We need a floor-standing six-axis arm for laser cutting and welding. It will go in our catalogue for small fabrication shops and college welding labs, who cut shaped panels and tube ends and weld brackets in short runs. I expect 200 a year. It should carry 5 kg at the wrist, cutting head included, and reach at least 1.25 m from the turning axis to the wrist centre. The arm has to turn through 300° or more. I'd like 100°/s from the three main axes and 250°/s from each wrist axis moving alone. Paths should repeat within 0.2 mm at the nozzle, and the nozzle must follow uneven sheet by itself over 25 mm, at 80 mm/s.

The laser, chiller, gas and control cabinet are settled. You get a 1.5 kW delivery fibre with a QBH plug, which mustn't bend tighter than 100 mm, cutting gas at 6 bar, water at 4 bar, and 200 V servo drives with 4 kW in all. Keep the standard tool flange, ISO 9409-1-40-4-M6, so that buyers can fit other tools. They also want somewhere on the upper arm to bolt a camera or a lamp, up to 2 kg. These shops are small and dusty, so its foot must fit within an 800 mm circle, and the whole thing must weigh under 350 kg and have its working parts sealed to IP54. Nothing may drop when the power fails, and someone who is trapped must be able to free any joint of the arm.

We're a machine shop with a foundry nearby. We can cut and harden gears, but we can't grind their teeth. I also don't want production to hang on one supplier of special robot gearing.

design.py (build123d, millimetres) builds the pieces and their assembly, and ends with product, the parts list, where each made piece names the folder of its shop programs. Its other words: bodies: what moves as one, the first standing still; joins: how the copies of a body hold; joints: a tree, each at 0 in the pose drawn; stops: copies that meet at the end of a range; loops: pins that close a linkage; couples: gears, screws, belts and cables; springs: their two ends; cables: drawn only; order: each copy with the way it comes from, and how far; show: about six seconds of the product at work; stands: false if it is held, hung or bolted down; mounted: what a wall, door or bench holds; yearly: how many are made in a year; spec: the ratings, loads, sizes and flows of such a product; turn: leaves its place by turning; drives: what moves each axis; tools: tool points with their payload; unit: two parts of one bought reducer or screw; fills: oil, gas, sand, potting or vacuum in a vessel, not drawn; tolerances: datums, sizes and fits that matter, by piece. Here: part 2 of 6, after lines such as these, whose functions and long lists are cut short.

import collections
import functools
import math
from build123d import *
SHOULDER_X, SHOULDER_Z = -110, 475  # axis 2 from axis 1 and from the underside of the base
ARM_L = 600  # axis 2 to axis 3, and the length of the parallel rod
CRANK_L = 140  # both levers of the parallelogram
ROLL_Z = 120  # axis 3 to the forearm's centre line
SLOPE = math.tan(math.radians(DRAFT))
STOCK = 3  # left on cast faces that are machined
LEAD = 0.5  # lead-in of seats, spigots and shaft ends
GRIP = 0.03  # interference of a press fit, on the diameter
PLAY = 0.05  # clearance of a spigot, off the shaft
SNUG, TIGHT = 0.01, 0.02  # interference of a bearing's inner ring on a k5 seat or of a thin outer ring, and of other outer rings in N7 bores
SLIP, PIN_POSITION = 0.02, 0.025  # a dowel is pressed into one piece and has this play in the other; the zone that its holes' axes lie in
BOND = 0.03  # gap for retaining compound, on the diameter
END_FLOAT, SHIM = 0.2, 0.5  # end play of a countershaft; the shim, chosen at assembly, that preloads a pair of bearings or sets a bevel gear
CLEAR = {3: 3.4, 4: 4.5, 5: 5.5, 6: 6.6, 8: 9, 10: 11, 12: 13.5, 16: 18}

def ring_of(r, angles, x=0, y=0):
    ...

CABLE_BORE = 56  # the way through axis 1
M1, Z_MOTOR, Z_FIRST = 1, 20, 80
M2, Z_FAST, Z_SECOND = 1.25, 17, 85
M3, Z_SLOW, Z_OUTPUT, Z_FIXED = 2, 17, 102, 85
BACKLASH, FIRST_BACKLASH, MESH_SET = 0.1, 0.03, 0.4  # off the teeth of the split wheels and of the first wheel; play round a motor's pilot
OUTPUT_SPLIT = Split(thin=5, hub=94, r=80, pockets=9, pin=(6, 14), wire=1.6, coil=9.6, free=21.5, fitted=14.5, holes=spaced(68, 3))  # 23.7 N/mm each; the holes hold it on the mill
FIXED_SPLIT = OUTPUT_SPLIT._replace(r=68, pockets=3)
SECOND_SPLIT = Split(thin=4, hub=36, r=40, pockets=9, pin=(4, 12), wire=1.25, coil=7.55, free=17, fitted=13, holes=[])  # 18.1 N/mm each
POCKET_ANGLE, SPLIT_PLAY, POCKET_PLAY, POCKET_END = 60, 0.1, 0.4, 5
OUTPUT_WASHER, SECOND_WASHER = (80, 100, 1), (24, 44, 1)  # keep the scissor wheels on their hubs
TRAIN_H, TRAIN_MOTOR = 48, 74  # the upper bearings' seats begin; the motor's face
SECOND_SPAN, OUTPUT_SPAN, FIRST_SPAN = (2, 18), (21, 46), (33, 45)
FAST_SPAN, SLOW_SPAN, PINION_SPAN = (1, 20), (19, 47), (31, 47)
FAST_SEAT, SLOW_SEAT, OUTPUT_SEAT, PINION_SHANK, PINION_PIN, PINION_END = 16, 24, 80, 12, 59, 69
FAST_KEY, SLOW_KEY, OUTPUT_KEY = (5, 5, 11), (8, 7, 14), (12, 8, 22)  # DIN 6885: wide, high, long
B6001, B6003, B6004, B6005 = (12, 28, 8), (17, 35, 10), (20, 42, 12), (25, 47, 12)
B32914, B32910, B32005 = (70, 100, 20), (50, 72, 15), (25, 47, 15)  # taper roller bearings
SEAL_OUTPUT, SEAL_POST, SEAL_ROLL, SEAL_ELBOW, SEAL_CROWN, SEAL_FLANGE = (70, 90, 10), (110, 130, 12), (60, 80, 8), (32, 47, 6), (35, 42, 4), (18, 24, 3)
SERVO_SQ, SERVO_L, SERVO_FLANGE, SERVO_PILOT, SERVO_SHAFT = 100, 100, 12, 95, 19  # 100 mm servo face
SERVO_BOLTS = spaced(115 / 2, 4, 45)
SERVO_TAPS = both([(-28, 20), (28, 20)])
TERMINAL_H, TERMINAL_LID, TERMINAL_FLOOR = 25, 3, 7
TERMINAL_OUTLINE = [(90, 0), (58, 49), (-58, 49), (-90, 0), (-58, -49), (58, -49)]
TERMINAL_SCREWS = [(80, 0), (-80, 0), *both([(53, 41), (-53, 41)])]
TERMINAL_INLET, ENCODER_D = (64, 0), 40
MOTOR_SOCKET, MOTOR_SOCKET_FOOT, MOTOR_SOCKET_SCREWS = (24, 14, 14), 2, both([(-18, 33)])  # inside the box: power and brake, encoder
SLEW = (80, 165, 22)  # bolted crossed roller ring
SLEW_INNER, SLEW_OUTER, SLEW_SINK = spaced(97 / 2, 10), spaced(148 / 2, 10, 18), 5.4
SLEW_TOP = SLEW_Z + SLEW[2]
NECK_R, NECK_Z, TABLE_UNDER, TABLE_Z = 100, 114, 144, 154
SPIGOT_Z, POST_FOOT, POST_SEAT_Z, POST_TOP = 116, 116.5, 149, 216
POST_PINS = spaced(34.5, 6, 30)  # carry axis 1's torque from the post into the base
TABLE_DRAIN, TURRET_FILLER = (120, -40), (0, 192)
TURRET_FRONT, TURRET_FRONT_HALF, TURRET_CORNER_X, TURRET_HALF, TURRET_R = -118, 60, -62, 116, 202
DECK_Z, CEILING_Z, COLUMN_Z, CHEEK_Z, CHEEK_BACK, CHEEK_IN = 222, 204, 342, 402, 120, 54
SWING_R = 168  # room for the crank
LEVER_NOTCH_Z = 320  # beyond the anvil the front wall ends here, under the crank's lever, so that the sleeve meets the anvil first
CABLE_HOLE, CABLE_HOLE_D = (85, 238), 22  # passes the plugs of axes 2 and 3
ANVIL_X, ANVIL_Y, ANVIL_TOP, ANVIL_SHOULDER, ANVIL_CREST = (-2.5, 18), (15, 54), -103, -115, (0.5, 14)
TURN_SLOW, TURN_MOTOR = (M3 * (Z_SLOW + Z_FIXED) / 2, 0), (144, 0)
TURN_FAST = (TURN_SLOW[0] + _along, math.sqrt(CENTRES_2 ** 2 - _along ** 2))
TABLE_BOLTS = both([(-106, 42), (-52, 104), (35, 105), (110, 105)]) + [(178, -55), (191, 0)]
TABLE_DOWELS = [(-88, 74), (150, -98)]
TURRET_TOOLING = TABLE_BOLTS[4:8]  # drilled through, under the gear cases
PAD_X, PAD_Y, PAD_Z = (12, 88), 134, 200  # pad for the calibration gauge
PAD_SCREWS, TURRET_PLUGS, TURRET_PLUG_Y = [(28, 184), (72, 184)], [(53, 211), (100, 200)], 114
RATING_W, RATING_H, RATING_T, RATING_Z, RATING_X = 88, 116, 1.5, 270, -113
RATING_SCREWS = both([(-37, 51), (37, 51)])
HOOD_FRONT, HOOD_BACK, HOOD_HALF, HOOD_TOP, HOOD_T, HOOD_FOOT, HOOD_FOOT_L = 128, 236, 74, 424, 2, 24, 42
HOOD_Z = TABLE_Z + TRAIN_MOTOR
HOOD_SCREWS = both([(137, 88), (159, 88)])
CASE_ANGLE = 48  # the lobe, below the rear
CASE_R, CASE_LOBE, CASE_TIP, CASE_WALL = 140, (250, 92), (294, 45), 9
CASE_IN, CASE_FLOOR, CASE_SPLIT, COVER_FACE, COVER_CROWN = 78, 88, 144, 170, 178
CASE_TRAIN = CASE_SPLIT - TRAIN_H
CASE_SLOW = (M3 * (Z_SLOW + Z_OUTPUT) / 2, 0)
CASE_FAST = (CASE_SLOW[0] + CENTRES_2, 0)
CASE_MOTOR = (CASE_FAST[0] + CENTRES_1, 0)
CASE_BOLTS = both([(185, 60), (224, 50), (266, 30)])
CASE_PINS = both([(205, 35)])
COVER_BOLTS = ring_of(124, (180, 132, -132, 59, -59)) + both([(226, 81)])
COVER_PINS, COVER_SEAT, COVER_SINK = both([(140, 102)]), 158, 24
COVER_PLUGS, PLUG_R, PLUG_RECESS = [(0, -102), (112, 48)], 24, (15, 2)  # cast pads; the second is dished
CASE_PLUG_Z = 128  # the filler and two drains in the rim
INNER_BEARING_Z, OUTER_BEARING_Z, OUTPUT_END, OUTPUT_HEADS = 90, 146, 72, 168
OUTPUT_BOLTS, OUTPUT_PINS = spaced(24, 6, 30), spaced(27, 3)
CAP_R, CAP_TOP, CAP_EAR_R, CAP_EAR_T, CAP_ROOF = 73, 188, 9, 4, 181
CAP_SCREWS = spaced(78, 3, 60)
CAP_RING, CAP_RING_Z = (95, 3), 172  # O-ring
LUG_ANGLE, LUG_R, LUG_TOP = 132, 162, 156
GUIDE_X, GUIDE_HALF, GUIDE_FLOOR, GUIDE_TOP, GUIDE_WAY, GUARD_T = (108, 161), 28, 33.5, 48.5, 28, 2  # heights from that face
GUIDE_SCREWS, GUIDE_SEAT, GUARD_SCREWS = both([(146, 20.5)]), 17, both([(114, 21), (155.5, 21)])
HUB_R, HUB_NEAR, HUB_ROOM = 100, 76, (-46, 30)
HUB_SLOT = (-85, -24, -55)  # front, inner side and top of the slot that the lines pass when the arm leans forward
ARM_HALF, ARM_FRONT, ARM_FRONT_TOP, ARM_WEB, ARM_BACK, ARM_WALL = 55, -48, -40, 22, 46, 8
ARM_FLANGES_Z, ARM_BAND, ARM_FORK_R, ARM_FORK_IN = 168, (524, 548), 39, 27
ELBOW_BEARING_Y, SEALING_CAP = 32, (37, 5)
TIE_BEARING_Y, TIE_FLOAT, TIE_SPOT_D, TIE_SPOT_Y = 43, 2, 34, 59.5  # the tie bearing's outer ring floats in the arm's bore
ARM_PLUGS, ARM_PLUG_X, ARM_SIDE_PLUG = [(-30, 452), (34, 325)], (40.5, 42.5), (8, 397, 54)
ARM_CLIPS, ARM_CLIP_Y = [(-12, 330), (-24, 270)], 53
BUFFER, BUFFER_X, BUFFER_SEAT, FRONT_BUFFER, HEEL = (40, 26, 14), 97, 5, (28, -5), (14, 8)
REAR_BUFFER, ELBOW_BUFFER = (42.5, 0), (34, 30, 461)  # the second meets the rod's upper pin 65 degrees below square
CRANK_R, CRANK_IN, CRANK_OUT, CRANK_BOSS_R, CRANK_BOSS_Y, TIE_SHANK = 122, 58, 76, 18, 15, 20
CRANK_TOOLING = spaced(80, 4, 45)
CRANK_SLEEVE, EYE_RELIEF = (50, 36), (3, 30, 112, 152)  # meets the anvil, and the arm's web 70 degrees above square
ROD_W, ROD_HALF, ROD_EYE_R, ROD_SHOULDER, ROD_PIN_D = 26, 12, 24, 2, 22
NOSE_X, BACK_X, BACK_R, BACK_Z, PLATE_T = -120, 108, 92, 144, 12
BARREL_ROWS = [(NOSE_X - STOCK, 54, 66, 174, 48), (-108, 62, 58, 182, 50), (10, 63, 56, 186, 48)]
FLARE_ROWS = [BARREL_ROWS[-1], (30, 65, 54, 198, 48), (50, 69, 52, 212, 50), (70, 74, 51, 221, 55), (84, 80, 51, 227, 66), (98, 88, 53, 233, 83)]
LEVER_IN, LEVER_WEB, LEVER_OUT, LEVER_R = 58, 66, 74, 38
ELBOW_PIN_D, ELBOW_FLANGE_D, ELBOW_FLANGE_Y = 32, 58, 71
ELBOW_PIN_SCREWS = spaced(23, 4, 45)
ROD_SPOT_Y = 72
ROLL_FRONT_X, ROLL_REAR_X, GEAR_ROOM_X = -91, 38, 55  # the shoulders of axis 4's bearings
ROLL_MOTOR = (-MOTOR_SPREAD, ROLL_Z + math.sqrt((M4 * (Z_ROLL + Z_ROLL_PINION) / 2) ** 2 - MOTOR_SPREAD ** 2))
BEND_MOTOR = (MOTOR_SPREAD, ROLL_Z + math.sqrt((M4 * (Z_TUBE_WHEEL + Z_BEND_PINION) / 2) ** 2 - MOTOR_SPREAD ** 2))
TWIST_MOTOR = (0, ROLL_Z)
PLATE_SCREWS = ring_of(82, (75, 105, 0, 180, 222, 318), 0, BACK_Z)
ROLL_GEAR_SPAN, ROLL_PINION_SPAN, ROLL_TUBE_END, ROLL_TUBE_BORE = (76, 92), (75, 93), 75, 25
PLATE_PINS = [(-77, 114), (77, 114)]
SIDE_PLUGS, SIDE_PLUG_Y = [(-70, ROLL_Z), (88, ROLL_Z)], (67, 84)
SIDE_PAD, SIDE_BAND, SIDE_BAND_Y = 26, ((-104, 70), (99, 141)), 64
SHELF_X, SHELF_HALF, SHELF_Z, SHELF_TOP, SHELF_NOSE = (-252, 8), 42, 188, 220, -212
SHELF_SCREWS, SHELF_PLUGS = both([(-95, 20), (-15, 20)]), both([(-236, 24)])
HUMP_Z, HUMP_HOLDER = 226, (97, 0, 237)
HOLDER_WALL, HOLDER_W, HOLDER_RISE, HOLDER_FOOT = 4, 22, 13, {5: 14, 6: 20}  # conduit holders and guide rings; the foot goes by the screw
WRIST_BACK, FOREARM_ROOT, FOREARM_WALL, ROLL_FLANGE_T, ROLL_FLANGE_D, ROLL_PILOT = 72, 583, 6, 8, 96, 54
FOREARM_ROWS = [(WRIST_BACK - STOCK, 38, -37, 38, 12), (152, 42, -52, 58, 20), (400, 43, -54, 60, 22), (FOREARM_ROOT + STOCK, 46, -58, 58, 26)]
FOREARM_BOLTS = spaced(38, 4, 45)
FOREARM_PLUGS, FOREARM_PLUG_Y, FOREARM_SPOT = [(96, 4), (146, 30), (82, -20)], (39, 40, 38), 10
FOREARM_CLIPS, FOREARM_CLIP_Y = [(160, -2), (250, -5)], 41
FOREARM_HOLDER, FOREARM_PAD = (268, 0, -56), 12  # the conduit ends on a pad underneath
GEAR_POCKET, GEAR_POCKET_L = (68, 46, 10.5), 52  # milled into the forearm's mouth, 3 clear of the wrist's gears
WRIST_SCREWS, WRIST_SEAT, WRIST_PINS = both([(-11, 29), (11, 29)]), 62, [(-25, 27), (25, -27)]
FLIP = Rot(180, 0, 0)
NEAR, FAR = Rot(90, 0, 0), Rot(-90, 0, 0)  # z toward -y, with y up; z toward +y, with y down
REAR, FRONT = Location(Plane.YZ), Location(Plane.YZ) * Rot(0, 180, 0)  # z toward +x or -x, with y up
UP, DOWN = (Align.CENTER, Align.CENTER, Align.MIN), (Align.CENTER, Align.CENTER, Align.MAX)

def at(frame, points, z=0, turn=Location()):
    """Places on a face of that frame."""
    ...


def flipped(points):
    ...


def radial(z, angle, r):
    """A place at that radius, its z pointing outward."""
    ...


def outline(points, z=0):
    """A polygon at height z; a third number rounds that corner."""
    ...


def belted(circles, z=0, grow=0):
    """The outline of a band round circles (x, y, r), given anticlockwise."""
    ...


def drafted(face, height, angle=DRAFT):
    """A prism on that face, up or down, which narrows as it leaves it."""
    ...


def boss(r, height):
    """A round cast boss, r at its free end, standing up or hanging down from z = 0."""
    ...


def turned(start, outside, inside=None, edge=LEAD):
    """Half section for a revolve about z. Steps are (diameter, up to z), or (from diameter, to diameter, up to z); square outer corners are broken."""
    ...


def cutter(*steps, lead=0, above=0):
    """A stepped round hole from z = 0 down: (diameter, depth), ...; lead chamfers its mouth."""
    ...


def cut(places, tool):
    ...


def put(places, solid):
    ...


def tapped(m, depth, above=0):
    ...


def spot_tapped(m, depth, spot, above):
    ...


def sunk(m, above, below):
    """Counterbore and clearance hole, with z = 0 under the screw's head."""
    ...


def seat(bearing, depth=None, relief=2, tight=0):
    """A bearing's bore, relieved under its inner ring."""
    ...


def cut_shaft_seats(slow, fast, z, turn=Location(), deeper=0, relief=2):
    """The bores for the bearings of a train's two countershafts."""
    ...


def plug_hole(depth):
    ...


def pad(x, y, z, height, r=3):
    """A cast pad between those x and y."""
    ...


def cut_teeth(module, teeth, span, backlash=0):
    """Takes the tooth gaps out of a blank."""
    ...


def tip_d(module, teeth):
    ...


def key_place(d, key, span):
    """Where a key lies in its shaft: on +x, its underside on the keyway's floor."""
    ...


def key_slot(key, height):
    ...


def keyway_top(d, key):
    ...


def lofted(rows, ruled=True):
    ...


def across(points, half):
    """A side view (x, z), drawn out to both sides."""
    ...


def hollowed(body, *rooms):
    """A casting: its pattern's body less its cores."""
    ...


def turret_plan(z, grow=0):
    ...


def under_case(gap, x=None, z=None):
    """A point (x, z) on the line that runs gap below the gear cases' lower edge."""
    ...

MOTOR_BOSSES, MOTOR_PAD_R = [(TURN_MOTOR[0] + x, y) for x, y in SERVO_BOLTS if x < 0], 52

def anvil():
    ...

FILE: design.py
def turret_body():
    low, front = TABLE_Z - STOCK, TURRET_FRONT - 10
    cheek = lambda z: CASE_IN + 2 + (CHEEK_Z - z) * SLOPE
    with BuildPart() as turret:
        add(drafted(turret_plan(low), CHEEK_Z - low))
        with BuildPart(mode=Mode.INTERSECT):
            add(across([(front, low), (TURRET_R + 5, low), (TURRET_R + 5, DECK_Z), under_case(6, z=DECK_Z), under_case(6, x=front)], TURRET_HALF + 5))
            with BuildPart():  # the column, whose cheeks carry the gear cases
                add(across([(front, low), (CHEEK_BACK + 5, low), (CHEEK_BACK, COLUMN_Z - 20, 30), (CHEEK_BACK - 32, CHEEK_Z - 4, 20), (30, CHEEK_Z - 4), (-88, COLUMN_Z - 40), (-100, COLUMN_Z), (front, COLUMN_Z)], TURRET_HALF))
                extrude(outline([(-cheek(low), low), (cheek(low), low), (cheek(CHEEK_Z), CHEEK_Z), (-cheek(CHEEK_Z), CHEEK_Z)]).moved(REAR), amount=TURRET_R, both=True, mode=Mode.INTERSECT)
                with BuildPart(mode=Mode.SUBTRACT):
                    with Locations((SHOULDER_X, 0, SHOULDER_Z)):
                        Cylinder(SWING_R, 2 * TURRET_HALF, rotation=(90, 0, 0))
                    add(across([(-90, low), (TURRET_R, low), (TURRET_R, SHOULDER_Z), (-105, SHOULDER_Z)], TURRET_HALF), mode=Mode.INTERSECT)
        wide = CHEEK_IN + (CHEEK_Z - DECK_Z) * SLOPE - 2
        add(drafted(outline([(TURRET_FRONT + 16, -wide, 25), (TURRET_R + 20, -wide), (TURRET_R + 20, wide), (TURRET_FRONT + 16, wide, 25)], CHEEK_Z), DECK_Z - CHEEK_Z), mode=Mode.SUBTRACT)
        add(drafted(outline([(HOOD_FRONT + 3, -100, 4), (170, -100, 6), (196, -36, 20), (196, 36, 20), (170, 100, 6), (HOOD_FRONT + 3, 100, 4), (HOOD_FRONT + 3, 40), (HOOD_FRONT - 6, 0, 20), (HOOD_FRONT + 3, -40)], DECK_Z - 1), HOOD_Z + STOCK - DECK_Z + 1))
        put(at(Location(), MOTOR_BOSSES, DECK_Z - 1), boss(8.5, HOOD_Z + STOCK - DECK_Z + 1))
        put(at(Location(), [TURN_MOTOR], DECK_Z - 1), boss(MOTOR_PAD_R, HOOD_Z + STOCK - DECK_Z + 1))  # closes the gear room all round the pilot
        notch = [(ANVIL_Y[1], LEVER_NOTCH_Z, 3), (TURRET_HALF, LEVER_NOTCH_Z), (TURRET_HALF, CHEEK_Z), (ANVIL_Y[1] - (CHEEK_Z - LEVER_NOTCH_Z) * SLOPE, CHEEK_Z)]
        extrude(outline(notch, front).moved(REAR), amount=TURRET_CORNER_X - front, dir=(1, 0, 0), mode=Mode.SUBTRACT)
        add(anvil())
        add(drafted(outline([(PAD_X[0], -PAD_Y, 6), (PAD_X[1], -PAD_Y, 6), (PAD_X[1], -100), (PAD_X[0], -100)], low), PAD_Z - low))
        cut([(0, 0, DECK_Z + 1)], boss(33, CEILING_Z - DECK_Z - 3))
    return turret.part


GEAR_ROOM = [(0, 0, 94), (TURN_SLOW[0], 0, 61), (*TURN_FAST, 47)]


def turret_room():
    return drafted(belted(GEAR_ROOM, TABLE_Z - STOCK - 1), CEILING_Z - TABLE_Z + STOCK + 1)


def turret_casting():
    return hollowed(turret_body(), turret_room())


CHEEKS = [Pos(SHOULDER_X, 0, SHOULDER_Z) * Rot(0, CASE_ANGLE, 0) * side for side in (NEAR, FAR)]
RATING = Pos(RATING_X, 0, RATING_Z) * FRONT
TURRET_PORT = FAR * Pos(*flipped([TURRET_FILLER])[0], TURRET_HALF - 1.5)


def make_turret():
    with BuildPart() as turret:
        add(turret_casting())
        split(bisect_by=Plane.XY.offset(TABLE_Z), keep=Keep.TOP)
        facing = outline([under_case(3, x=-140), (*under_case(3, z=DECK_Z + 2), 15), (CHEEK_BACK + 8, DECK_Z + 2, 25), (CHEEK_BACK + 8, CHEEK_Z + 20), (-140, CHEEK_Z + 20)], CASE_IN)
        for side in (1, -1):  # the faces for the gear cases
            extrude((facing if side > 0 else mirror(facing, Plane.XY, mode=Mode.PRIVATE).face()).moved(NEAR), amount=50, dir=(0, -side, 0), mode=Mode.SUBTRACT)
        for cheek in CHEEKS:
            cut(at(cheek, CASE_BOLTS, CASE_IN), cutter((12, 30)))
            cut(at(cheek, CASE_PINS, CASE_IN), cutter((10, 13), lead=LEAD))
        cut(at(NEAR, [CABLE_HOLE], CASE_IN) + at(FAR, flipped([CABLE_HOLE]), CASE_IN), cutter((CABLE_HOLE_D, 32)))
        with BuildSketch(Plane.XY.offset(HOOD_Z)):  # the faces for motor and hood
            add(outline([(80, -50.5, 10), (HOOD_FRONT - 2, -50.5), (HOOD_FRONT - 2, -120), (220, -120), (220, 120), (HOOD_FRONT - 2, 120), (HOOD_FRONT - 2, 50.5), (80, 50.5, 10)]))
        extrude(amount=STOCK + 1, mode=Mode.SUBTRACT)
        cut(at(Location(), [TURN_MOTOR], HOOD_Z), cutter((SERVO_PILOT + MESH_SET, 5), (26, 30), lead=LEAD))
        cut(at(Pos(*TURN_MOTOR), SERVO_BOLTS, HOOD_Z), tapped(8, 16))
        cut(at(Location(), HOOD_SCREWS, HOOD_Z), tapped(5, 12))
        cut([Pos(0, 0, CEILING_Z) * FLIP], cutter((SEAL_OUTPUT[1], SEAL_OUTPUT[2]), (SEAL_OUTPUT[0] + 4, 20), lead=LEAD))
        cut_shaft_seats(TURN_SLOW, TURN_FAST, CEILING_Z, FLIP, TABLE_Z + TRAIN_H + END_FLOAT - CEILING_Z)
        cut([TURRET_PORT], plug_hole(24))
        cut(at(Location(), TABLE_BOLTS, TABLE_Z, FLIP), tapped(8, 19))
        cut(at(Location(), TURRET_TOOLING, TABLE_Z, FLIP), cutter((6.8, 120)))
        cut(at(Location(), TABLE_DOWELS, TABLE_Z, FLIP), cutter((8, 13), lead=LEAD))
        cut(at(NEAR, PAD_SCREWS, PAD_Y - 2), spot_tapped(6, 13, 13, 3))
        cut(at(NEAR, TURRET_PLUGS, TURRET_PLUG_Y), spot_tapped(6, 8, 13, 3))
        with BuildSketch(Plane(RATING)):
            RectangleRounded(RATING_W + 2, RATING_H + 2, 6)
        extrude(amount=5, mode=Mode.SUBTRACT)
        cut(at(RATING, RATING_SCREWS), tapped(3, 6))
    return turret.part


# ================================================================ gear cases and covers
def case_plan(z, grow=0):
    r = 30
    return belted([(0, 0, CASE_R), (CASE_LOBE[0] - 16, r - CASE_LOBE[1] - 2, r), (CASE_TIP[0] - r, 10 - CASE_TIP[1], r), (CASE_TIP[0] - r, CASE_TIP[1] - 10, r), (CASE_LOBE[0] - 16, CASE_LOBE[1] + 2 - r, r)], z, grow)


def case_body():
    with BuildPart() as case:
        add(drafted(case_plan(CASE_SPLIT + STOCK), CASE_IN - CASE_SPLIT - 2 * STOCK))
        fillet(case.faces().sort_by(Axis.Z)[0].edges(), 8)
        cut([(0, 0, CASE_IN - STOCK - 1)], boss(36, INNER_BEARING_Z + B32914[2] - CASE_IN + STOCK + 3))
    return case.part


def case_room():
    top = CASE_SPLIT + STOCK
    with BuildPart() as room:
        add(drafted(case_plan(top + 1, -CASE_WALL), CASE_FLOOR - top - 3))
        fillet(room.faces().sort_by(Axis.Z)[0].edges(), 5)
        for x, y in COVER_BOLTS:  # bosses that run into the wall
            out = (x, y + math.copysign(14, y)) if x > 0 else (1.1 * x, 1.1 * y)
            add(drafted(belted([(x, y, 13.5), (*out, 13.5)], CASE_FLOOR - 3), top + 5 - CASE_FLOOR), mode=Mode.SUBTRACT)
        cut(at(Location(), COVER_PINS, CASE_FLOOR - 3), boss(9, top + 5 - CASE_FLOOR))
        cut([(0, 0, CASE_FLOOR - 3)], boss(59, INNER_BEARING_Z + B32914[2] - CASE_FLOOR + 3))
        add(drafted(belted([(*CASE_SLOW, 31), (*CASE_FAST, 24)], CASE_FLOOR - 3), CASE_TRAIN - CASE_FLOOR + 3), mode=Mode.SUBTRACT)
        cut(at(Location(), CASE_BOLTS, CASE_FLOOR - 3), boss(13, 7))
    return room.part


def case_casting():
    return hollowed(case_body(), case_room())


CASE_PORTS = [radial(CASE_PLUG_Z, angle, r - 1) for angle, r in ((90, CASE_R), (-90, CASE_R), (0, CASE_TIP[0]))]


def make_gear_case():
    boss_top = INNER_BEARING_Z + B32914[2]
    with BuildPart() as case:
        add(case_casting())
        split(bisect_by=Plane.XY.offset(CASE_IN), keep=Keep.TOP)
        split(bisect_by=Plane.XY.offset(CASE_SPLIT), keep=Keep.BOTTOM)
        cut([(0, 0, boss_top)], cutter((B32914[1], B32914[2]), (SEAL_OUTPUT[1], boss_top - CASE_IN + 1), lead=LEAD))
        cut_shaft_seats(CASE_SLOW, CASE_FAST, CASE_TRAIN, relief=1)
        cut(CASE_PORTS, plug_hole(14))
        cut(at(Location(), COVER_BOLTS, CASE_SPLIT), tapped(12, 24))
        cut(at(Location(), COVER_PINS, CASE_SPLIT), cutter((8, 13), lead=LEAD))
        cut(at(Location(), CASE_BOLTS, CASE_FLOOR + 2), sunk(12, 3, 14))
        cut(at(Location(), CASE_PINS, CASE_IN, FLIP), cutter((10 + SLIP, 12), lead=LEAD))
        cut(at(Location(), GUIDE_SCREWS, CASE_IN, FLIP), tapped(5, 10))
    return case.part


def guide_plan(near, far, z=0):
    return outline([(GUIDE_X[0], near, 5), (GUIDE_X[1], near, 5), (GUIDE_X[1], far, 5), (GUIDE_X[0], far, 5)], z)


def make_harness_guide():
    with BuildPart() as guide:
        extrude(guide_plan(GUIDE_WAY / 2, GUIDE_HALF, GUIDE_FLOOR), amount=GUIDE_TOP - GUIDE_FLOOR)
        mirror(about=Plane.XZ)
        extrude(guide_plan(-GUIDE_HALF, GUIDE_HALF), amount=GUIDE_FLOOR)
        cut(at(Location(), GUIDE_SCREWS, GUIDE_SEAT), sunk(5, GUIDE_TOP - GUIDE_SEAT, GUIDE_SEAT))
        cut(at(Location(), GUARD_SCREWS, GUIDE_TOP), tapped(4, 8))
    return guide.part


def make_harness_guard():
    with BuildPart() as guard:
        with BuildSketch():
            add(guide_plan(-GUIDE_HALF, GUIDE_HALF))
            with Locations(*GUARD_SCREWS):
                Circle(CLEAR[4] / 2, mode=Mode.SUBTRACT)
        extrude(amount=GUARD_T)
    return guard.part


LUG = ring_of(LUG_R, [LUG_ANGLE])


def cover_body():
    low = CASE_SPLIT - STOCK
    with BuildPart() as cover:
        add(drafted(case_plan(low), COVER_FACE - 2 - low))
        fillet(cover.faces().sort_by(Axis.Z)[-1].edges(), 16)
        with Locations((0, 0, COVER_FACE - 4)):
            Cone(120, 86, COVER_CROWN - COVER_FACE + 2, align=UP)
        put([(0, 0, COVER_FACE)], boss(CAP_R + 2, COVER_CROWN + STOCK - COVER_FACE))
        put(at(Location(), CAP_SCREWS, COVER_FACE), boss(CAP_EAR_R + 1, COVER_CROWN + STOCK - COVER_FACE))
        put(at(Location(), COVER_PLUGS, COVER_FACE - 6), boss(PLUG_R - 2, COVER_CROWN + 5 - COVER_FACE))
        cut([(*COVER_PLUGS[1], COVER_CROWN - 1)], boss(PLUG_RECESS[0], -PLUG_RECESS[1]))
        add(drafted(outline([(CASE_MOTOR[0] + x, y, 8) for x, y in ((-53, -53), (53, -53), (53, 53), (-53, 53))], COVER_FACE - 14), 14 + STOCK))
        add(drafted(belted([(*LUG[0], 15), (*ring_of(120, [LUG_ANGLE + 12])[0], 16), (*ring_of(128, [LUG_ANGLE - 6])[0], 12)], low), LUG_TOP - low))
        cut([(0, 0, COVER_CROWN + 5)], boss(B32914[1] / 2 - 4, low - COVER_CROWN - 6))
    return cover.part


def cover_room():
    """The hollow between rim, bosses and spine."""
    low = CASE_SPLIT - STOCK
    with BuildPart() as room:
        add(drafted(case_plan(low - 1, -CASE_WALL - 3), COVER_SEAT - low))
        fillet(room.faces().sort_by(Axis.Z)[-1].edges(), 5)
        cut(at(Location(), COVER_BOLTS + COVER_PINS, COVER_SEAT), boss(15, low - COVER_SEAT - 2))
        add(drafted(belted([(0, 0, 62), (CASE_MOTOR[0], 0, 26)], COVER_SEAT), low - COVER_SEAT - 2), mode=Mode.SUBTRACT)
    return room.part


def cover_casting():
    return hollowed(cover_body(), cover_room())


@functools.cache
def make_near_cover():
    with BuildPart() as cover:
        add(cover_casting())
        split(bisect_by=Plane.XY.offset(CASE_SPLIT), keep=Keep.TOP)
        split(bisect_by=Plane.XY.offset(COVER_CROWN), keep=Keep.BOTTOM)
        with Locations((CASE_MOTOR[0], 0, COVER_FACE)):
            Box(116, 116, 10, align=UP, mode=Mode.SUBTRACT)
        cut([Pos(0, 0, CASE_SPLIT) * FLIP], cutter((B32914[1], COVER_CROWN - CASE_SPLIT), lead=LEAD))
        cut([(0, 0, COVER_CROWN)], cutter((B32914[1], 5), lead=1))
        cut(at(Location(), [CASE_MOTOR], COVER_FACE), cutter((SERVO_PILOT + MESH_SET, 4), (26, 30), lead=LEAD))
        cut(at(Pos(*CASE_MOTOR), SERVO_BOLTS, COVER_FACE), cutter((8, 28)))
        for x, y in COVER_BOLTS:  # the bolts' pockets run out to the rim
            out = (x, y + math.copysign(16, y)) if x > CASE_R else (1.13 * x, 1.13 * y)
            extrude(belted([(x, y, COVER_SINK / 2), (*out, COVER_SINK / 2)], COVER_SEAT), amount=COVER_CROWN - COVER_SEAT, dir=(0, 0, 1), mode=Mode.SUBTRACT)
        cut(at(Location(), COVER_BOLTS, COVER_SEAT), cutter((CLEAR[12], 20)))
        cut(at(Location(), COVER_PINS, CASE_SPLIT, FLIP), cutter((8, 11), lead=LEAD))
        cut(at(Location(), CAP_SCREWS, COVER_CROWN), tapped(5, 12))
        cut(at(Location(), LUG, LUG_TOP - 1), sunk(8, 2, 14))
        cut_shaft_seats(CASE_SLOW, CASE_FAST, CASE_SPLIT, FLIP, END_FLOAT)
    return cover.part


def make_far_cover():
    with BuildPart() as cover:
        add(make_near_cover().mirror(Plane.XZ))
    return cover.part


# ================================================================ lower arm and crank
def arm_section(z, front, back, grow=0):
    """Across the beam, with draft from its parting on x = 0."""
    half, front = ARM_HALF + grow, front - grow
    side = lambda x: half - abs(x) * SLOPE
    r = max(12 + grow, 4)
    return outline([(front, -side(front), r), (0, -half), (back, -side(back), 3), (back, side(back), 3), (0, half), (front, side(front), r)], z)


def arm_room(reach=0):
    """The core: inside the hub, out at its back, and up the beam; reach adds its prints."""
    with BuildPart() as room:
        with Locations((0, sum(HUB_ROOM) / 2, 0)):
            Cylinder(HUB_R - 10, HUB_ROOM[1] - HUB_ROOM[0], rotation=(90, 0, 0))
        with Locations((ARM_WEB, sum(HUB_ROOM) / 2, 0)):
            Box(HUB_R - ARM_WEB + 1 + reach, HUB_ROOM[1] - HUB_ROOM[0], 2 * HUB_R + 2, align=(Align.MIN, Align.CENTER, Align.CENTER))
        with Locations((HUB_SLOT[0], HUB_ROOM[0], HUB_SLOT[2])):
            Box(ARM_WEB - HUB_SLOT[0], HUB_SLOT[1] - HUB_ROOM[0], HUB_R + 1 + HUB_SLOT[2], align=(Align.MIN, Align.MIN, Align.MAX))
        loft([arm_section(z, x, ARM_WEB - ARM_WALL, -ARM_WALL - more) for z, x, more in ((40, ARM_FRONT, 2), (ARM_BAND[0] - 30, ARM_FRONT_TOP - 1, 2))], ruled=True)
        with Locations((-9, 0, ARM_BAND[0] - 32)):
            Box(42, 2 * ARM_FORK_IN, ARM_BAND[1] - ARM_BAND[0] + 34, align=UP)
        with Locations((0, 0, ARM_BAND[1])):
            Box(2 * ARM_BACK + 20, 2 * ARM_FORK_IN, ARM_L + ARM_FORK_R - ARM_BAND[1] + 1 + reach, align=UP)
    return room.part


ARM_SEATS = at(NEAR, ARM_CLIPS, ARM_CLIP_Y) + at(FAR, flipped(ARM_CLIPS), ARM_CLIP_Y)  # on the far side
BUFFERS = [Pos(-BUFFER_X, *FRONT_BUFFER) * FRONT, Pos(BUFFER_X, *REAR_BUFFER) * REAR, Pos(*ELBOW_BUFFER) * REAR]
ARM_PLUG_SEATS = [FRONT * Pos(*point, x) for point, x in zip(ARM_PLUGS, ARM_PLUG_X)] + [NEAR * Pos(*ARM_SIDE_PLUG)]


def arm_body():
    near = lambda x: -HUB_NEAR + abs(x) * SLOPE
    far = lambda x: ARM_HALF + 1 - abs(x) * SLOPE
    with BuildPart() as arm:
        extrude(outline([(-110, near(110)), (0, near(0)), (110, near(110)), (110, far(110)), (0, far(0)), (-110, far(110))]), amount=HUB_R + 5, both=True)
        Cylinder(HUB_R, 200, rotation=(90, 0, 0), mode=Mode.INTERSECT)
        with BuildPart():  # the beam, with a channel for the rod at its back
            loft([arm_section(60, ARM_FRONT, ARM_BACK), arm_section(ARM_BAND[0], ARM_FRONT_TOP, ARM_BACK), arm_section(ARM_L + ARM_FORK_R + 5, ARM_FRONT_TOP, ARM_BACK)], ruled=True)
            add(across([(-60, 50), (ARM_WEB, 50), (ARM_WEB, ARM_FLANGES_Z), (ARM_BACK + 1, ARM_FLANGES_Z + 40), (ARM_BACK + 1, ARM_BAND[1]), (ARM_FORK_R, ARM_L + ARM_FORK_R - 1, ARM_FORK_R - 4),
                        (0, ARM_L + ARM_FORK_R), (-ARM_FORK_R, ARM_L + ARM_FORK_R - 1, ARM_FORK_R - 4), (-44, ARM_BAND[1]), (-60, ARM_BAND[1] - 20)], 70), mode=Mode.INTERSECT)
            inner = ARM_HALF - ARM_WALL
            extrude(outline([(ARM_WEB, 2 - inner, 4), (ARM_BACK + 2, 1 - inner), (ARM_BACK + 2, inner - 1), (ARM_WEB, inner - 2, 4)], 100), amount=ARM_BAND[0] - 130, mode=Mode.SUBTRACT)
            extrude(outline([(ARM_WEB, -20, 4), (ARM_BACK + 2, -21), (ARM_BACK + 2, 21), (ARM_WEB, 20, 4)], 100), amount=ARM_L, mode=Mode.SUBTRACT)
        with BuildPart():  # the band under the fork
            loft([arm_section(z, ARM_FRONT_TOP, 20, grow) for z, grow in ((ARM_BAND[0] - 2, -1), (ARM_BAND[0] + 2, 2), (ARM_BAND[1] - 3, 2), (ARM_BAND[1] + 1, -1))], ruled=True)
        long, wide = BUFFER[0] / 2, BUFFER[1] / 2
        for side in (FRONT, REAR):  # flats for the hub's buffers, and the heels that back them
            cut([side], pad((-HUB_R, HUB_R), (-HUB_R / 2, HUB_R / 2), BUFFER_X, 5))
        put(BUFFERS[:2], pad((3 - wide, wide - 3), (long, long + HEEL[0]), -8, HEEL[1] + 8, 2))
        put(BUFFERS[2:], pad((-wide - 1, wide + 5), (-long - 1, long + 1), ARM_WEB - ELBOW_BUFFER[0] - 1, ELBOW_BUFFER[0] - ARM_WEB + 1))
        deep, room, *span = EYE_RELIEF
        cut([REAR], pad((-room / 2, room / 2), span, ARM_WEB + 1, -deep - 1))  # the rod's eye stays clear while the crank's sleeve gives
    return arm.part


def arm_casting():
    return hollowed(arm_body(), arm_room())


def make_lower_arm():
    with BuildPart() as arm:
        add(arm_casting())
        cut([NEAR * Pos(0, 0, HUB_NEAR - 1.5)], cutter((84, 3)).moved(Pos(0, 0, 3)))
        cut([NEAR * Pos(0, 0, HUB_NEAR - 1.5)], cutter((B32914[0], HUB_NEAR - 1.5 - OUTPUT_END), lead=LEAD))
        cut(at(NEAR, OUTPUT_BOLTS, OUTPUT_END), cutter((10, 28)))
        cut(at(NEAR, OUTPUT_PINS, OUTPUT_END), cutter((8 + SLIP, 11), lead=LEAD))
        cut([FAR * Pos(0, 0, ARM_HALF - 1)], cutter((56, 3)).moved(Pos(0, 0, 3)))
        cut([FAR * Pos(0, 0, ARM_HALF - 1)], seat(B6005, ARM_HALF - 1 - TIE_BEARING_Y + TIE_FLOAT, 12))
        for side in (NEAR, FAR):
            cut([Pos(0, 0, ARM_L) * side * Pos(0, 0, ARM_HALF - 1)], cutter((56, 3)).moved(Pos(0, 0, 3)))
            cut([Pos(0, 0, ARM_L) * side * Pos(0, 0, ARM_HALF - 1)], cutter((B32005[1], ARM_HALF - 1 - ELBOW_BEARING_Y), (SEALING_CAP[0], ARM_HALF - ARM_FORK_IN), lead=LEAD))
        cut(ARM_SEATS, cutter((15, 3), (5, 14)).moved(Pos(0, 0, 3)))
        cut([NEAR * Pos(0, 0, OUTPUT_END)], cutter((CLEAR[8], 28)))  # tooling hole
        cut(BUFFERS, tapped(6, 9))
        cut(ARM_PLUG_SEATS, cutter((10, 3), (5, 15)).moved(Pos(0, 0, 3)))
    return arm.part


def crank_casting():
    """z toward the gear case, x toward the rod."""
    with BuildPart() as crank:
        with BuildSketch(Plane.XY.offset(CRANK_OUT), mode=Mode.PRIVATE) as plan:
            Circle(CRANK_R)
            add(belted([(CRANK_L, 0, 25), (60, 0, 70)]))
        add(drafted(plan.face().moved(Pos(0, 0, CRANK_OUT - plan.face().center().Z)), CRANK_IN - CRANK_OUT))
        put([(CRANK_L, 0, CRANK_IN + 1)], boss(CRANK_BOSS_R + 2, CRANK_BOSS_Y - STOCK - CRANK_IN - 1))
        with BuildPart(mode=Mode.SUBTRACT):  # lightened between hub, rim and lever
            put([(0, 0, CRANK_IN - 1)], boss(CRANK_R - 14, 10))
            add(drafted(belted([(0, 0, 46), (CRANK_L, 0, 24)], CRANK_IN + 10), -12), mode=Mode.SUBTRACT)
    return crank.part


def make_crank():
    with BuildPart() as crank:
        add(crank_casting())
        split(bisect_by=Plane.XY.offset(CRANK_BOSS_Y), keep=Keep.TOP)
        with BuildSketch(Plane.XY.offset(CRANK_BOSS_Y)):  # the seat of the sleeve
            with Locations((CRANK_L, 0)):
                Circle(CRANK_BOSS_R + 6)
                Circle(CRANK_BOSS_R, mode=Mode.SUBTRACT)
        extrude(amount=CRANK_SLEEVE[1], mode=Mode.SUBTRACT)
        cut([(0, 0, CRANK_OUT)], cutter((B32914[0], CRANK_OUT - OUTPUT_END), lead=LEAD))
        cut(at(Location(), OUTPUT_BOLTS, OUTPUT_END), cutter((10, 16)))
        cut(at(Location(), OUTPUT_PINS, OUTPUT_END), cutter((8 + SLIP, 16), lead=LEAD))
        cut([Pos(0, 0, CRANK_IN) * FLIP], cutter((TIE_SPOT_D, TIE_SPOT_Y - CRANK_IN)))
        cut([Pos(0, 0, TIE_SPOT_Y) * FLIP], cutter((TIE_SHANK, 16), lead=LEAD))
        cut(at(Location(), CRANK_TOOLING, CRANK_OUT), cutter((CLEAR[8], 10)))
        cut([Pos(CRANK_L, 0, CRANK_BOSS_Y) * FLIP], cutter((B6003[0], 12), (10, 32), (8.5, 37), lead=LEAD))
    return crank.part


# ================================================================ elbow housing, shelf and forearm
def lever_plans():
    web = belted([(0, 0, LEVER_R + 2), (CRANK_L, 0, 26), (CRANK_L - 4, 30, 30), (70, 80, 20), (-26, 80, 20)], LEVER_IN - 14)
    plate = belted([(0, 0, LEVER_R), (CRANK_L, 0, 24), (CRANK_L - 4, 30, 27), (-8, 40, 18)], LEVER_WEB - 1)
    return web, plate

def elbow_room(reach=0):
    """The core of bore and gear room; reach adds its prints."""
    with BuildPart() as room:
        with Locations(Pos(0, 0, ROLL_Z) * REAR):
            add(Solid.revolve(turned(NOSE_X - STOCK - 1 - reach, [(64, ROLL_FRONT_X + 8), (64, 100, ROLL_FRONT_X + 28), (100, ROLL_REAR_X - 28), (100, 64, ROLL_REAR_X - 8), (64, GEAR_ROOM_X + 1)], edge=0), 360, Axis.Z))
        for x, pinion in ((GEAR_ROOM_X, 22), (ROLL_GEAR_SPAN[0], 28)):
            extrude(belted([(*TWIST_MOTOR, 60), (*BEND_MOTOR, pinion), (*ROLL_MOTOR, 22)], x).moved(REAR), amount=BACK_X + STOCK + 1 + reach - x, dir=(1, 0, 0))
    return room.part


def elbow_gap():
    """The core between the levers."""
    with BuildPart() as gap:
        add(across([(-60, -50), (180, -50), (180, 110), (-60, 110)], LEVER_IN))
    return gap.part


@functools.cache
def elbow_barrel():
    with BuildPart() as barrel:
        add(lofted(BARREL_ROWS))
        add(lofted(FLARE_ROWS, False))
        with Locations(Pos(FLARE_ROWS[-1][0] - 4, 0, BACK_Z) * REAR):
            Cylinder(BACK_R, BACK_X + STOCK + 4 - FLARE_ROWS[-1][0], align=UP)
        for side in (1, -1):
            for points, half in (([(NOSE_X + 14, 160), (20, 160), (20, SHELF_Z + STOCK), (NOSE_X + 14, SHELF_Z + STOCK)], 32), ([(36, 190), (BACK_X, 190), (BACK_X, HUMP_Z + 13), (86, HUMP_Z + 13), (70, HUMP_Z + STOCK), (36, HUMP_Z + STOCK)], 14)):
                add(drafted(outline(points), side * half).moved(NEAR))  # pads for the shelf and the conduit's holder
    return barrel.part


def elbow_levers():
    web, plate = lever_plans()
    with BuildPart() as levers:
        add(drafted(web, LEVER_WEB - LEVER_IN + 14).moved(NEAR))
        add(drafted(plate, LEVER_OUT - LEVER_WEB + 1).moved(NEAR))
        for (x, z), y in zip(SIDE_PLUGS, SIDE_PLUG_Y):
            put([NEAR * Pos(x, z)], pad(*[(-SIDE_PAD / 2, SIDE_PAD / 2)] * 2, LEVER_IN, y + 2 - LEVER_IN))
        put([NEAR], pad(*SIDE_BAND, LEVER_IN, SIDE_BAND_Y - LEVER_IN, 4))
        mirror(about=Plane.XZ)
    return levers.part


def elbow_casting():
    with BuildPart() as housing:
        add(elbow_levers())
        add(elbow_gap(), mode=Mode.SUBTRACT)
        add(elbow_barrel())
        with BuildPart():  # the webs run into the barrel
            add(elbow_levers())
            add(across([(-60, 72), (100, 72), (100, 110), (-60, 110)], LEVER_WEB), mode=Mode.INTERSECT)
        add(elbow_room(), mode=Mode.SUBTRACT)
    return housing.part


ELBOW_HOLDER_SEATS = [FAR * Pos(*flipped(SIDE_PLUGS)[1], SIDE_PLUG_Y[1]), Pos(*HUMP_HOLDER)]


def make_elbow_housing():
    with BuildPart() as housing:
        add(elbow_casting())
        split(bisect_by=Plane.YZ.offset(NOSE_X), keep=Keep.TOP)
        cut([Pos(BACK_X + 20, 0, BACK_Z) * REAR], cutter((2 * BACK_R + 2, 20)))
        with Locations((BACK_X, 0, HUMP_Z)):
            Box(6, 40, 40, align=(Align.MIN, Align.CENTER, Align.CENTER), mode=Mode.SUBTRACT)
        cut([Pos(NOSE_X, 0, ROLL_Z) * FRONT], cutter((SEAL_ROLL[1], SEAL_ROLL[2] + 2), (B32910[1], ROLL_FRONT_X - NOSE_X), (66, ROLL_FRONT_X - NOSE_X + 12), lead=LEAD))
        cut([Pos(GEAR_ROOM_X, 0, ROLL_Z) * REAR], cutter((B32910[1], GEAR_ROOM_X - ROLL_REAR_X), (66, GEAR_ROOM_X - ROLL_REAR_X + 12), lead=LEAD))
        cut(at(REAR, PLATE_SCREWS, BACK_X), tapped(5, 10.5))
        cut(at(REAR, PLATE_PINS, BACK_X), cutter((6, 9), lead=LEAD))
        for side in (NEAR, FAR):
            cut([side * Pos(0, 0, LEVER_OUT)], cutter((ELBOW_FLANGE_D + 1, LEVER_OUT - ELBOW_FLANGE_Y)))
            cut([side * Pos(0, 0, ELBOW_FLANGE_Y)], cutter((ELBOW_PIN_D, 15), lead=LEAD))
            cut(at(side, ELBOW_PIN_SCREWS, ELBOW_FLANGE_Y), cutter((5, 15)))
            cut([side * Pos(CRANK_L, 0, LEVER_OUT)], cutter((34, LEVER_OUT - ROD_SPOT_Y)))
            cut([side * Pos(CRANK_L, 0, ROD_SPOT_Y)], cutter((ROD_PIN_D, 21), lead=LEAD))
        for (x, z), y in zip(SIDE_PLUGS, SIDE_PLUG_Y):
            cut([NEAR * Pos(x, z, y)], spot_tapped(6, 9, 12, 3))
        with Locations((NOSE_X, 0, SHELF_Z)):
            Box(SHELF_X[1] + 2 - NOSE_X, 80, 10, align=(Align.MIN, Align.CENTER, Align.MIN), mode=Mode.SUBTRACT)
        cut(at(Location(), SHELF_SCREWS, SHELF_Z), tapped(6, 12))
        cut(ELBOW_HOLDER_SEATS, spot_tapped(6, 13, HOLDER_FOOT[6] + 1, 8))
    return housing.part


def shelf_body():
    low = SHELF_Z - STOCK
    with BuildPart() as shelf:
        add(drafted(outline([(SHELF_X[0], -SHELF_HALF, 6), (SHELF_X[1], -SHELF_HALF, 6), (SHELF_X[1], SHELF_HALF, 6), (SHELF_X[0], SHELF_HALF, 6)], low), SHELF_TOP - low))
        add(across([(SHELF_X[0] - 1, SHELF_Z + 12), (SHELF_NOSE, SHELF_TOP), (SHELF_NOSE, SHELF_TOP + 1), (SHELF_X[0] - 1, SHELF_TOP + 1)], SHELF_HALF + 1), mode=Mode.SUBTRACT)
    return shelf.part


def shelf_room():
    low = SHELF_Z - STOCK
    with BuildPart() as room:
        add(drafted(outline([(SHELF_NOSE - 14, 6 - SHELF_HALF, 5), (SHELF_X[1] - 6, 6 - SHELF_HALF, 5), (SHELF_X[1] - 6, SHELF_HALF - 6, 5), (SHELF_NOSE - 14, SHELF_HALF - 6, 5)], low - 1), SHELF_TOP - 5 - low))
        add(across([(SHELF_X[0], SHELF_Z + 5), (SHELF_NOSE + 2, SHELF_TOP - 6), (SHELF_NOSE + 2, SHELF_TOP), (SHELF_X[0], SHELF_TOP)], SHELF_HALF), mode=Mode.SUBTRACT)
        for x, y in SHELF_SCREWS:
            add(drafted(belted([(x, y, 9), (x, 2 * y, 9)], SHELF_TOP), low - SHELF_TOP - 2), mode=Mode.SUBTRACT)
    return room.part


def shelf_casting():
    return hollowed(shelf_body(), shelf_room())


def make_shelf():
    with BuildPart() as shelf:
        add(shelf_casting())
        split(bisect_by=Plane.XY.offset(SHELF_Z), keep=Keep.TOP)
        cut(at(Location(), SHELF_SCREWS, SHELF_TOP - 7), sunk(6, 8, 28))
        cut(at(Location(), SHELF_PLUGS, SHELF_Z + 16), spot_tapped(5, 9, 10, 10))
    return shelf.part


def forearm_room(reach=0):
    """The core; reach adds its prints."""
    w, rows = FOREARM_WALL, FOREARM_ROWS
    inside = lambda x, row: (x, row[1] - w, row[2] + w, row[3] - w, row[4] - w + 2)
    mouth, tail = (31, -20, 20, 8), (24, -24, 24, 22)
    with BuildPart() as room:
        add(lofted([(rows[0][0] - 1 - reach, *mouth), (WRIST_BACK + 18, *mouth), inside(rows[1][0], rows[1]), inside(rows[2][0], rows[2]), inside(FOREARM_ROOT - 45, rows[2]), (FOREARM_ROOT - 22, *tail), (rows[3][0] + 1 + reach, *tail)]))
    return room.part


FOREARM_SEATS = [NEAR * Pos(x, z, y) for (x, z), y in zip(FOREARM_PLUGS, FOREARM_PLUG_Y)] + at(FAR, flipped(FOREARM_CLIPS), FOREARM_CLIP_Y)


def forearm_body():
    with BuildPart() as body:
        add(lofted(FOREARM_ROWS))
        x, _, z = FOREARM_HOLDER
        for side in (1, -1):
            add(drafted(outline([(x - FOREARM_PAD, z - 2, 2), (x + FOREARM_PAD, z - 2, 2), (x + FOREARM_PAD, z + 6), (x - FOREARM_PAD, z + 6)]), side * FOREARM_PAD).moved(NEAR))
        put(FOREARM_SEATS[:3], boss(FOREARM_SPOT / 2 - 1, STOCK))  # stock for the screws' spot faces
        cut(FOREARM_SEATS[3:], Solid.make_cone(7.5, 8.5, 4))  # flat seats for the clips
    return body.part


def forearm_casting():
    return hollowed(forearm_body(), forearm_room())


def make_forearm():
    with BuildPart() as forearm:
        add(forearm_casting())
        split(bisect_by=Plane.YZ.offset(WRIST_BACK), keep=Keep.TOP)
        split(bisect_by=Plane.YZ.offset(FOREARM_ROOT), keep=Keep.BOTTOM)
        cut([REAR * Pos(0, 0, FOREARM_ROOT)], cutter((ROLL_PILOT, 6), lead=LEAD))
        cut(at(REAR, FOREARM_BOLTS, FOREARM_ROOT), tapped(8, 19))
        cut(at(FRONT, WRIST_SCREWS, -WRIST_BACK), tapped(5, 12))
        cut(at(REAR, WRIST_PINS, WRIST_BACK, FLIP), cutter((4 + SLIP, 8), lead=0.3))
        with BuildSketch(Plane.YZ.offset(WRIST_BACK)):
            RectangleRounded(*GEAR_POCKET)
        extrude(amount=GEAR_POCKET_L, mode=Mode.SUBTRACT)
        cut(FOREARM_SEATS[:3], cutter((FOREARM_SPOT, STOCK + 1)).moved(Pos(0, 0, STOCK + 1)))
        cut(FOREARM_SEATS, cutter((5, 11)))
        cut([Pos(*FOREARM_HOLDER) * FLIP * Pos(0, 0, STOCK)], cutter((HOLDER_FOOT[6] + 1, STOCK), (6, STOCK + 12)))
    return forearm.part


# ================================================================ gears and shafts of axes 1 to 3
def cut_keyway(d, key, span):
    with Locations((0, 0, span[0] - 1)):
        Box(keyway_top(d, key), key[0], span[1] - span[0] + 2, align=(Align.MIN, Align.CENTER, Align.MIN), mode=Mode.SUBTRACT)


def led_in(bore, span):
    """The inside of a wheel, with a lead-in at each end."""
    return [(bore + 2 * LEAD, bore, span[0] + LEAD), (bore, span[1] - LEAD), (bore, bore + 2 * LEAD, span[1])]


def make_first_wheel():
    with BuildPart() as wheel:
        revolve(turned(FIRST_SPAN[0], [(tip_d(M1, Z_FIRST), FIRST_SPAN[1])], led_in(FAST_SEAT, FIRST_SPAN), edge=0), Axis.Z)
        cut_teeth(M1, Z_FIRST, FIRST_SPAN, FIRST_BACKLASH)
        cut_keyway(FAST_SEAT, FAST_KEY, FIRST_SPAN)
    return wheel.part


def pocket_size(split):
    """A spring's pocket: across, along and deep."""
    return split.coil + POCKET_PLAY, split.fitted + split.pin[0] + POCKET_PLAY, split.pin[1] + 2 * POCKET_PLAY - split.thin


def pocket_places(split):
    return [Rot(0, 0, POCKET_ANGLE + 360 * k / split.pockets) * Pos(split.r, 0) for k in range(split.pockets)]


def pin_places(split, hand=1):
    """Each spring lies between one end of its pocket and a pin of the scissor wheel."""
    return [place * Pos(0, hand * (split.fitted - POCKET_PLAY) / 2) for place in pocket_places(split)]


def scissor_turn(module, teeth):
    """The angle by which a scissor wheel leads when it is in mesh."""
    return math.degrees(2 * BACKLASH / (module * teeth))


def wheel_blank(module, teeth, span, bore, split):
    """Its hub's end lies on z = 0."""
    wide = span[1] - span[0]
    return revolved(0, [(split.hub - 2 * LEAD, split.hub, LEAD), (split.hub, split.thin), (tip_d(module, teeth), wide)], led_in(bore, (0, wide)), 0)


def split_wheel(module, teeth, span, bore, key, split):
    wide, (across, along, deep) = span[1] - span[0], pocket_size(split)
    with BuildPart() as wheel:
        add(wheel_blank(module, teeth, span, bore, split))
        cut_teeth(module, teeth, (split.thin, wide), BACKLASH)
        cut_keyway(bore, key, (0, wide))
        with BuildSketch(Plane.XY.offset(split.thin)):
            with Locations(*pocket_places(split)):
                Rectangle(across, along)
                with GridLocations(1, along - POCKET_END, 1, 2):  # the cutter runs out at the corners, so that the spring sits flat
                    SlotCenterToCenter(across, POCKET_END)
        extrude(amount=deep, mode=Mode.SUBTRACT)
        if split.holes:
            cut(at(Location(), split.holes, wide), cutter((CLEAR[8], wide)))
    return wheel.part


def scissor_blank(module, teeth, split):
    """Its middle lies on z = 0."""
    half = (split.thin - SPLIT_PLAY) / 2
    return revolved(-half, [(tip_d(module, teeth), half)], led_in(split.hub + SPLIT_PLAY, (-half, half)), 0)


def scissor_holes(module, teeth, split):
    return [Rot(0, 0, -scissor_turn(module, teeth)) * place * Pos(0, 0, split.thin / 2) for place in pin_places(split)]


def scissor_wheel(module, teeth, split):
    with BuildPart() as wheel:
        add(scissor_blank(module, teeth, split))
        cut_teeth(module, teeth, (-split.thin / 2, split.thin / 2), BACKLASH)
        cut(scissor_holes(module, teeth, split), cutter((split.pin[0], split.thin)))
    return wheel.part


def make_second_wheel():
    return split_wheel(M2, Z_SECOND, SECOND_SPAN, SLOW_SEAT, SLOW_KEY, SECOND_SPLIT)


def make_output_wheel():
    return split_wheel(M3, Z_OUTPUT, OUTPUT_SPAN, OUTPUT_SEAT, OUTPUT_KEY, OUTPUT_SPLIT)


def make_fixed_gear():
    return split_wheel(M3, Z_FIXED, OUTPUT_SPAN, OUTPUT_SEAT, OUTPUT_KEY, FIXED_SPLIT)


def make_second_scissor_wheel():
    return scissor_wheel(M2, Z_SECOND, SECOND_SPLIT)


def make_output_scissor_wheel():
    return scissor_wheel(M3, Z_OUTPUT, OUTPUT_SPLIT)


def make_fixed_scissor_wheel():
    return scissor_wheel(M3, Z_FIXED, FIXED_SPLIT)


def motor_pinion_blank():
    return revolved(PINION_SPAN[0], [(tip_d(M1, Z_MOTOR), PINION_SPAN[1]), (PINION_SHANK + 4, PINION_SPAN[1] + 2), (PINION_SHANK - BOND, PINION_END)])


def cut_cross_hole(z):
    with Locations((0, 0, z)):
        Cylinder(2, SERVO_SHAFT + 2, rotation=(90, 0, 0), mode=Mode.SUBTRACT)


def make_motor_pinion():
    with BuildPart() as pinion:
        add(motor_pinion_blank())
        cut_teeth(M1, Z_MOTOR, PINION_SPAN)
        cut_cross_hole(PINION_PIN)
    return pinion.part


def make_fast_shaft():
    d, wide = B6001[0] + SNUG, B6001[2]
    with BuildPart() as shaft:
        revolve(turned(-wide, [(d, 0), (FAST_SEAT, FAST_SPAN[0]), (tip_d(M2, Z_FAST), FAST_SPAN[1]), (FAST_SEAT + 2, FIRST_SPAN[0]), (FAST_SEAT + GRIP, TRAIN_H), (d, TRAIN_H + wide)]), Axis.Z)
        cut_teeth(M2, Z_FAST, FAST_SPAN)
        cut([key_place(FAST_SEAT, FAST_KEY, FIRST_SPAN)], key_slot(FAST_KEY, 6))
    return shaft.part


def make_slow_shaft():
    d, wide = B6004[0] + SNUG, B6004[2]
    with BuildPart() as shaft:
        revolve(turned(-wide, [(d, 0), (SLOW_SEAT + GRIP, SLOW_SPAN[0]), (tip_d(M3, Z_SLOW), SLOW_SPAN[1]), (SLOW_SEAT + 1, TRAIN_H), (d, TRAIN_H + wide)]), Axis.Z)
        cut_teeth(M3, Z_SLOW, SLOW_SPAN)
        cut([key_place(SLOW_SEAT, SLOW_KEY, SECOND_SPAN)], key_slot(SLOW_KEY, 6))
    return shaft.part


def make_output_shaft():
    d, span = B32914[0], [CASE_TRAIN + z for z in OUTPUT_SPAN]
    with BuildPart() as shaft:
        revolve(turned(OUTPUT_END, [(d - PLAY, CASE_IN - 1), (d, INNER_BEARING_Z + B32914[2]), (OUTPUT_SEAT + 6, span[0] - OUTPUT_WASHER[2]), (OUTPUT_SEAT + 2 * GRIP, OUTER_BEARING_Z), (d, OUTPUT_HEADS)]), Axis.Z)
        cut(at(Location(), OUTPUT_BOLTS, OUTPUT_HEADS), cutter((CLEAR[10], OUTPUT_HEADS - OUTPUT_END)))
        cut(at(Location(), OUTPUT_PINS, OUTPUT_END, FLIP), cutter((8, 12), lead=LEAD))
        cut([key_place(OUTPUT_SEAT, OUTPUT_KEY, span)], key_slot(OUTPUT_KEY, 7))
    return shaft.part


def make_gear_post():
    span = [TABLE_Z + z for z in OUTPUT_SPAN]
    with BuildPart() as post:
        revolve(turned(POST_FOOT, [(SLEW[0] - PLAY, SLEW_TOP), (SEAL_POST[0], TABLE_Z + 1), (OUTPUT_SEAT + 6, span[0] - OUTPUT_WASHER[2]), (OUTPUT_SEAT + 2 * GRIP, span[1] + 1), (SEAL_OUTPUT[0], POST_TOP)], [(CABLE_BORE, POST_TOP)]), Axis.Z)
        cut(at(Location(), SLEW_INNER, TABLE_Z + 1), cutter((9.5, TABLE_Z + 1 - POST_SEAT_Z), (CLEAR[5], 22)))
        cut(at(Location(), POST_PINS, POST_FOOT, FLIP), cutter((6, 11), lead=0.3))
        cut([key_place(OUTPUT_SEAT, OUTPUT_KEY, span)], key_slot(OUTPUT_KEY, 7))
    return post.part


def make_bearing_cap():
    spigot, low = B32914[1] - 2 * PLAY, OUTER_BEARING_Z + B32914[2] + SHIM
    with BuildPart() as cap:
        revolve(turned(low, [(spigot - 1, spigot, low + LEAD), (spigot, CAP_RING_Z - 2), (CAP_RING[0] + 0.2, CAP_RING_Z + 2), (spigot, COVER_CROWN), (2 * CAP_R, CAP_TOP - 3), (2 * CAP_R, 2 * CAP_R - 6, CAP_TOP)], [(86, CAP_ROOF), (0, CAP_TOP)], edge=0), Axis.Z)
        with BuildSketch(Plane.XY.offset(COVER_CROWN)):
            with PolarLocations(CAP_R, len(CAP_SCREWS), 60):
                SlotCenterToCenter(10, 2 * CAP_EAR_R - 4)
        extrude(amount=CAP_EAR_T)
        fillet([edge for edge in cap.edges().filter_by(Axis.Z) if abs(math.hypot(*list(edge.center())[:2]) - CAP_R) < 0.01 and abs(edge.center().Y) > 1], 3.5)
        cut(at(Location(), CAP_SCREWS, COVER_CROWN + CAP_EAR_T), cutter((CLEAR[5], CAP_EAR_T)))
    return cap.part


def make_terminal_box():
    with BuildPart() as box:
        extrude(outline([(*p, 8) for p in TERMINAL_OUTLINE]), amount=TERMINAL_H)
        extrude(outline([(x, y, 6) for x, y in ((73, 0), (45, 42), (-45, 42), (-73, 0), (-45, -42), (45, -42))], TERMINAL_FLOOR), amount=TERMINAL_H, mode=Mode.SUBTRACT)
        cut([(0, 0, TERMINAL_FLOOR)], cutter((ENCODER_D + 2, TERMINAL_FLOOR)))
        cut([(*TERMINAL_INLET, TERMINAL_H)], cutter((CABLE_HOLE_D, TERMINAL_H)))
        cut(at(Location(), MOTOR_SOCKET_SCREWS, TERMINAL_FLOOR), cutter((3, TERMINAL_FLOOR)))
        cut(at(Location(), SERVO_TAPS, TERMINAL_FLOOR), cutter((CLEAR[5], TERMINAL_FLOOR)))
        cut(at(Location(), TERMINAL_SCREWS, TERMINAL_H), tapped(4, 10))
    return box.part
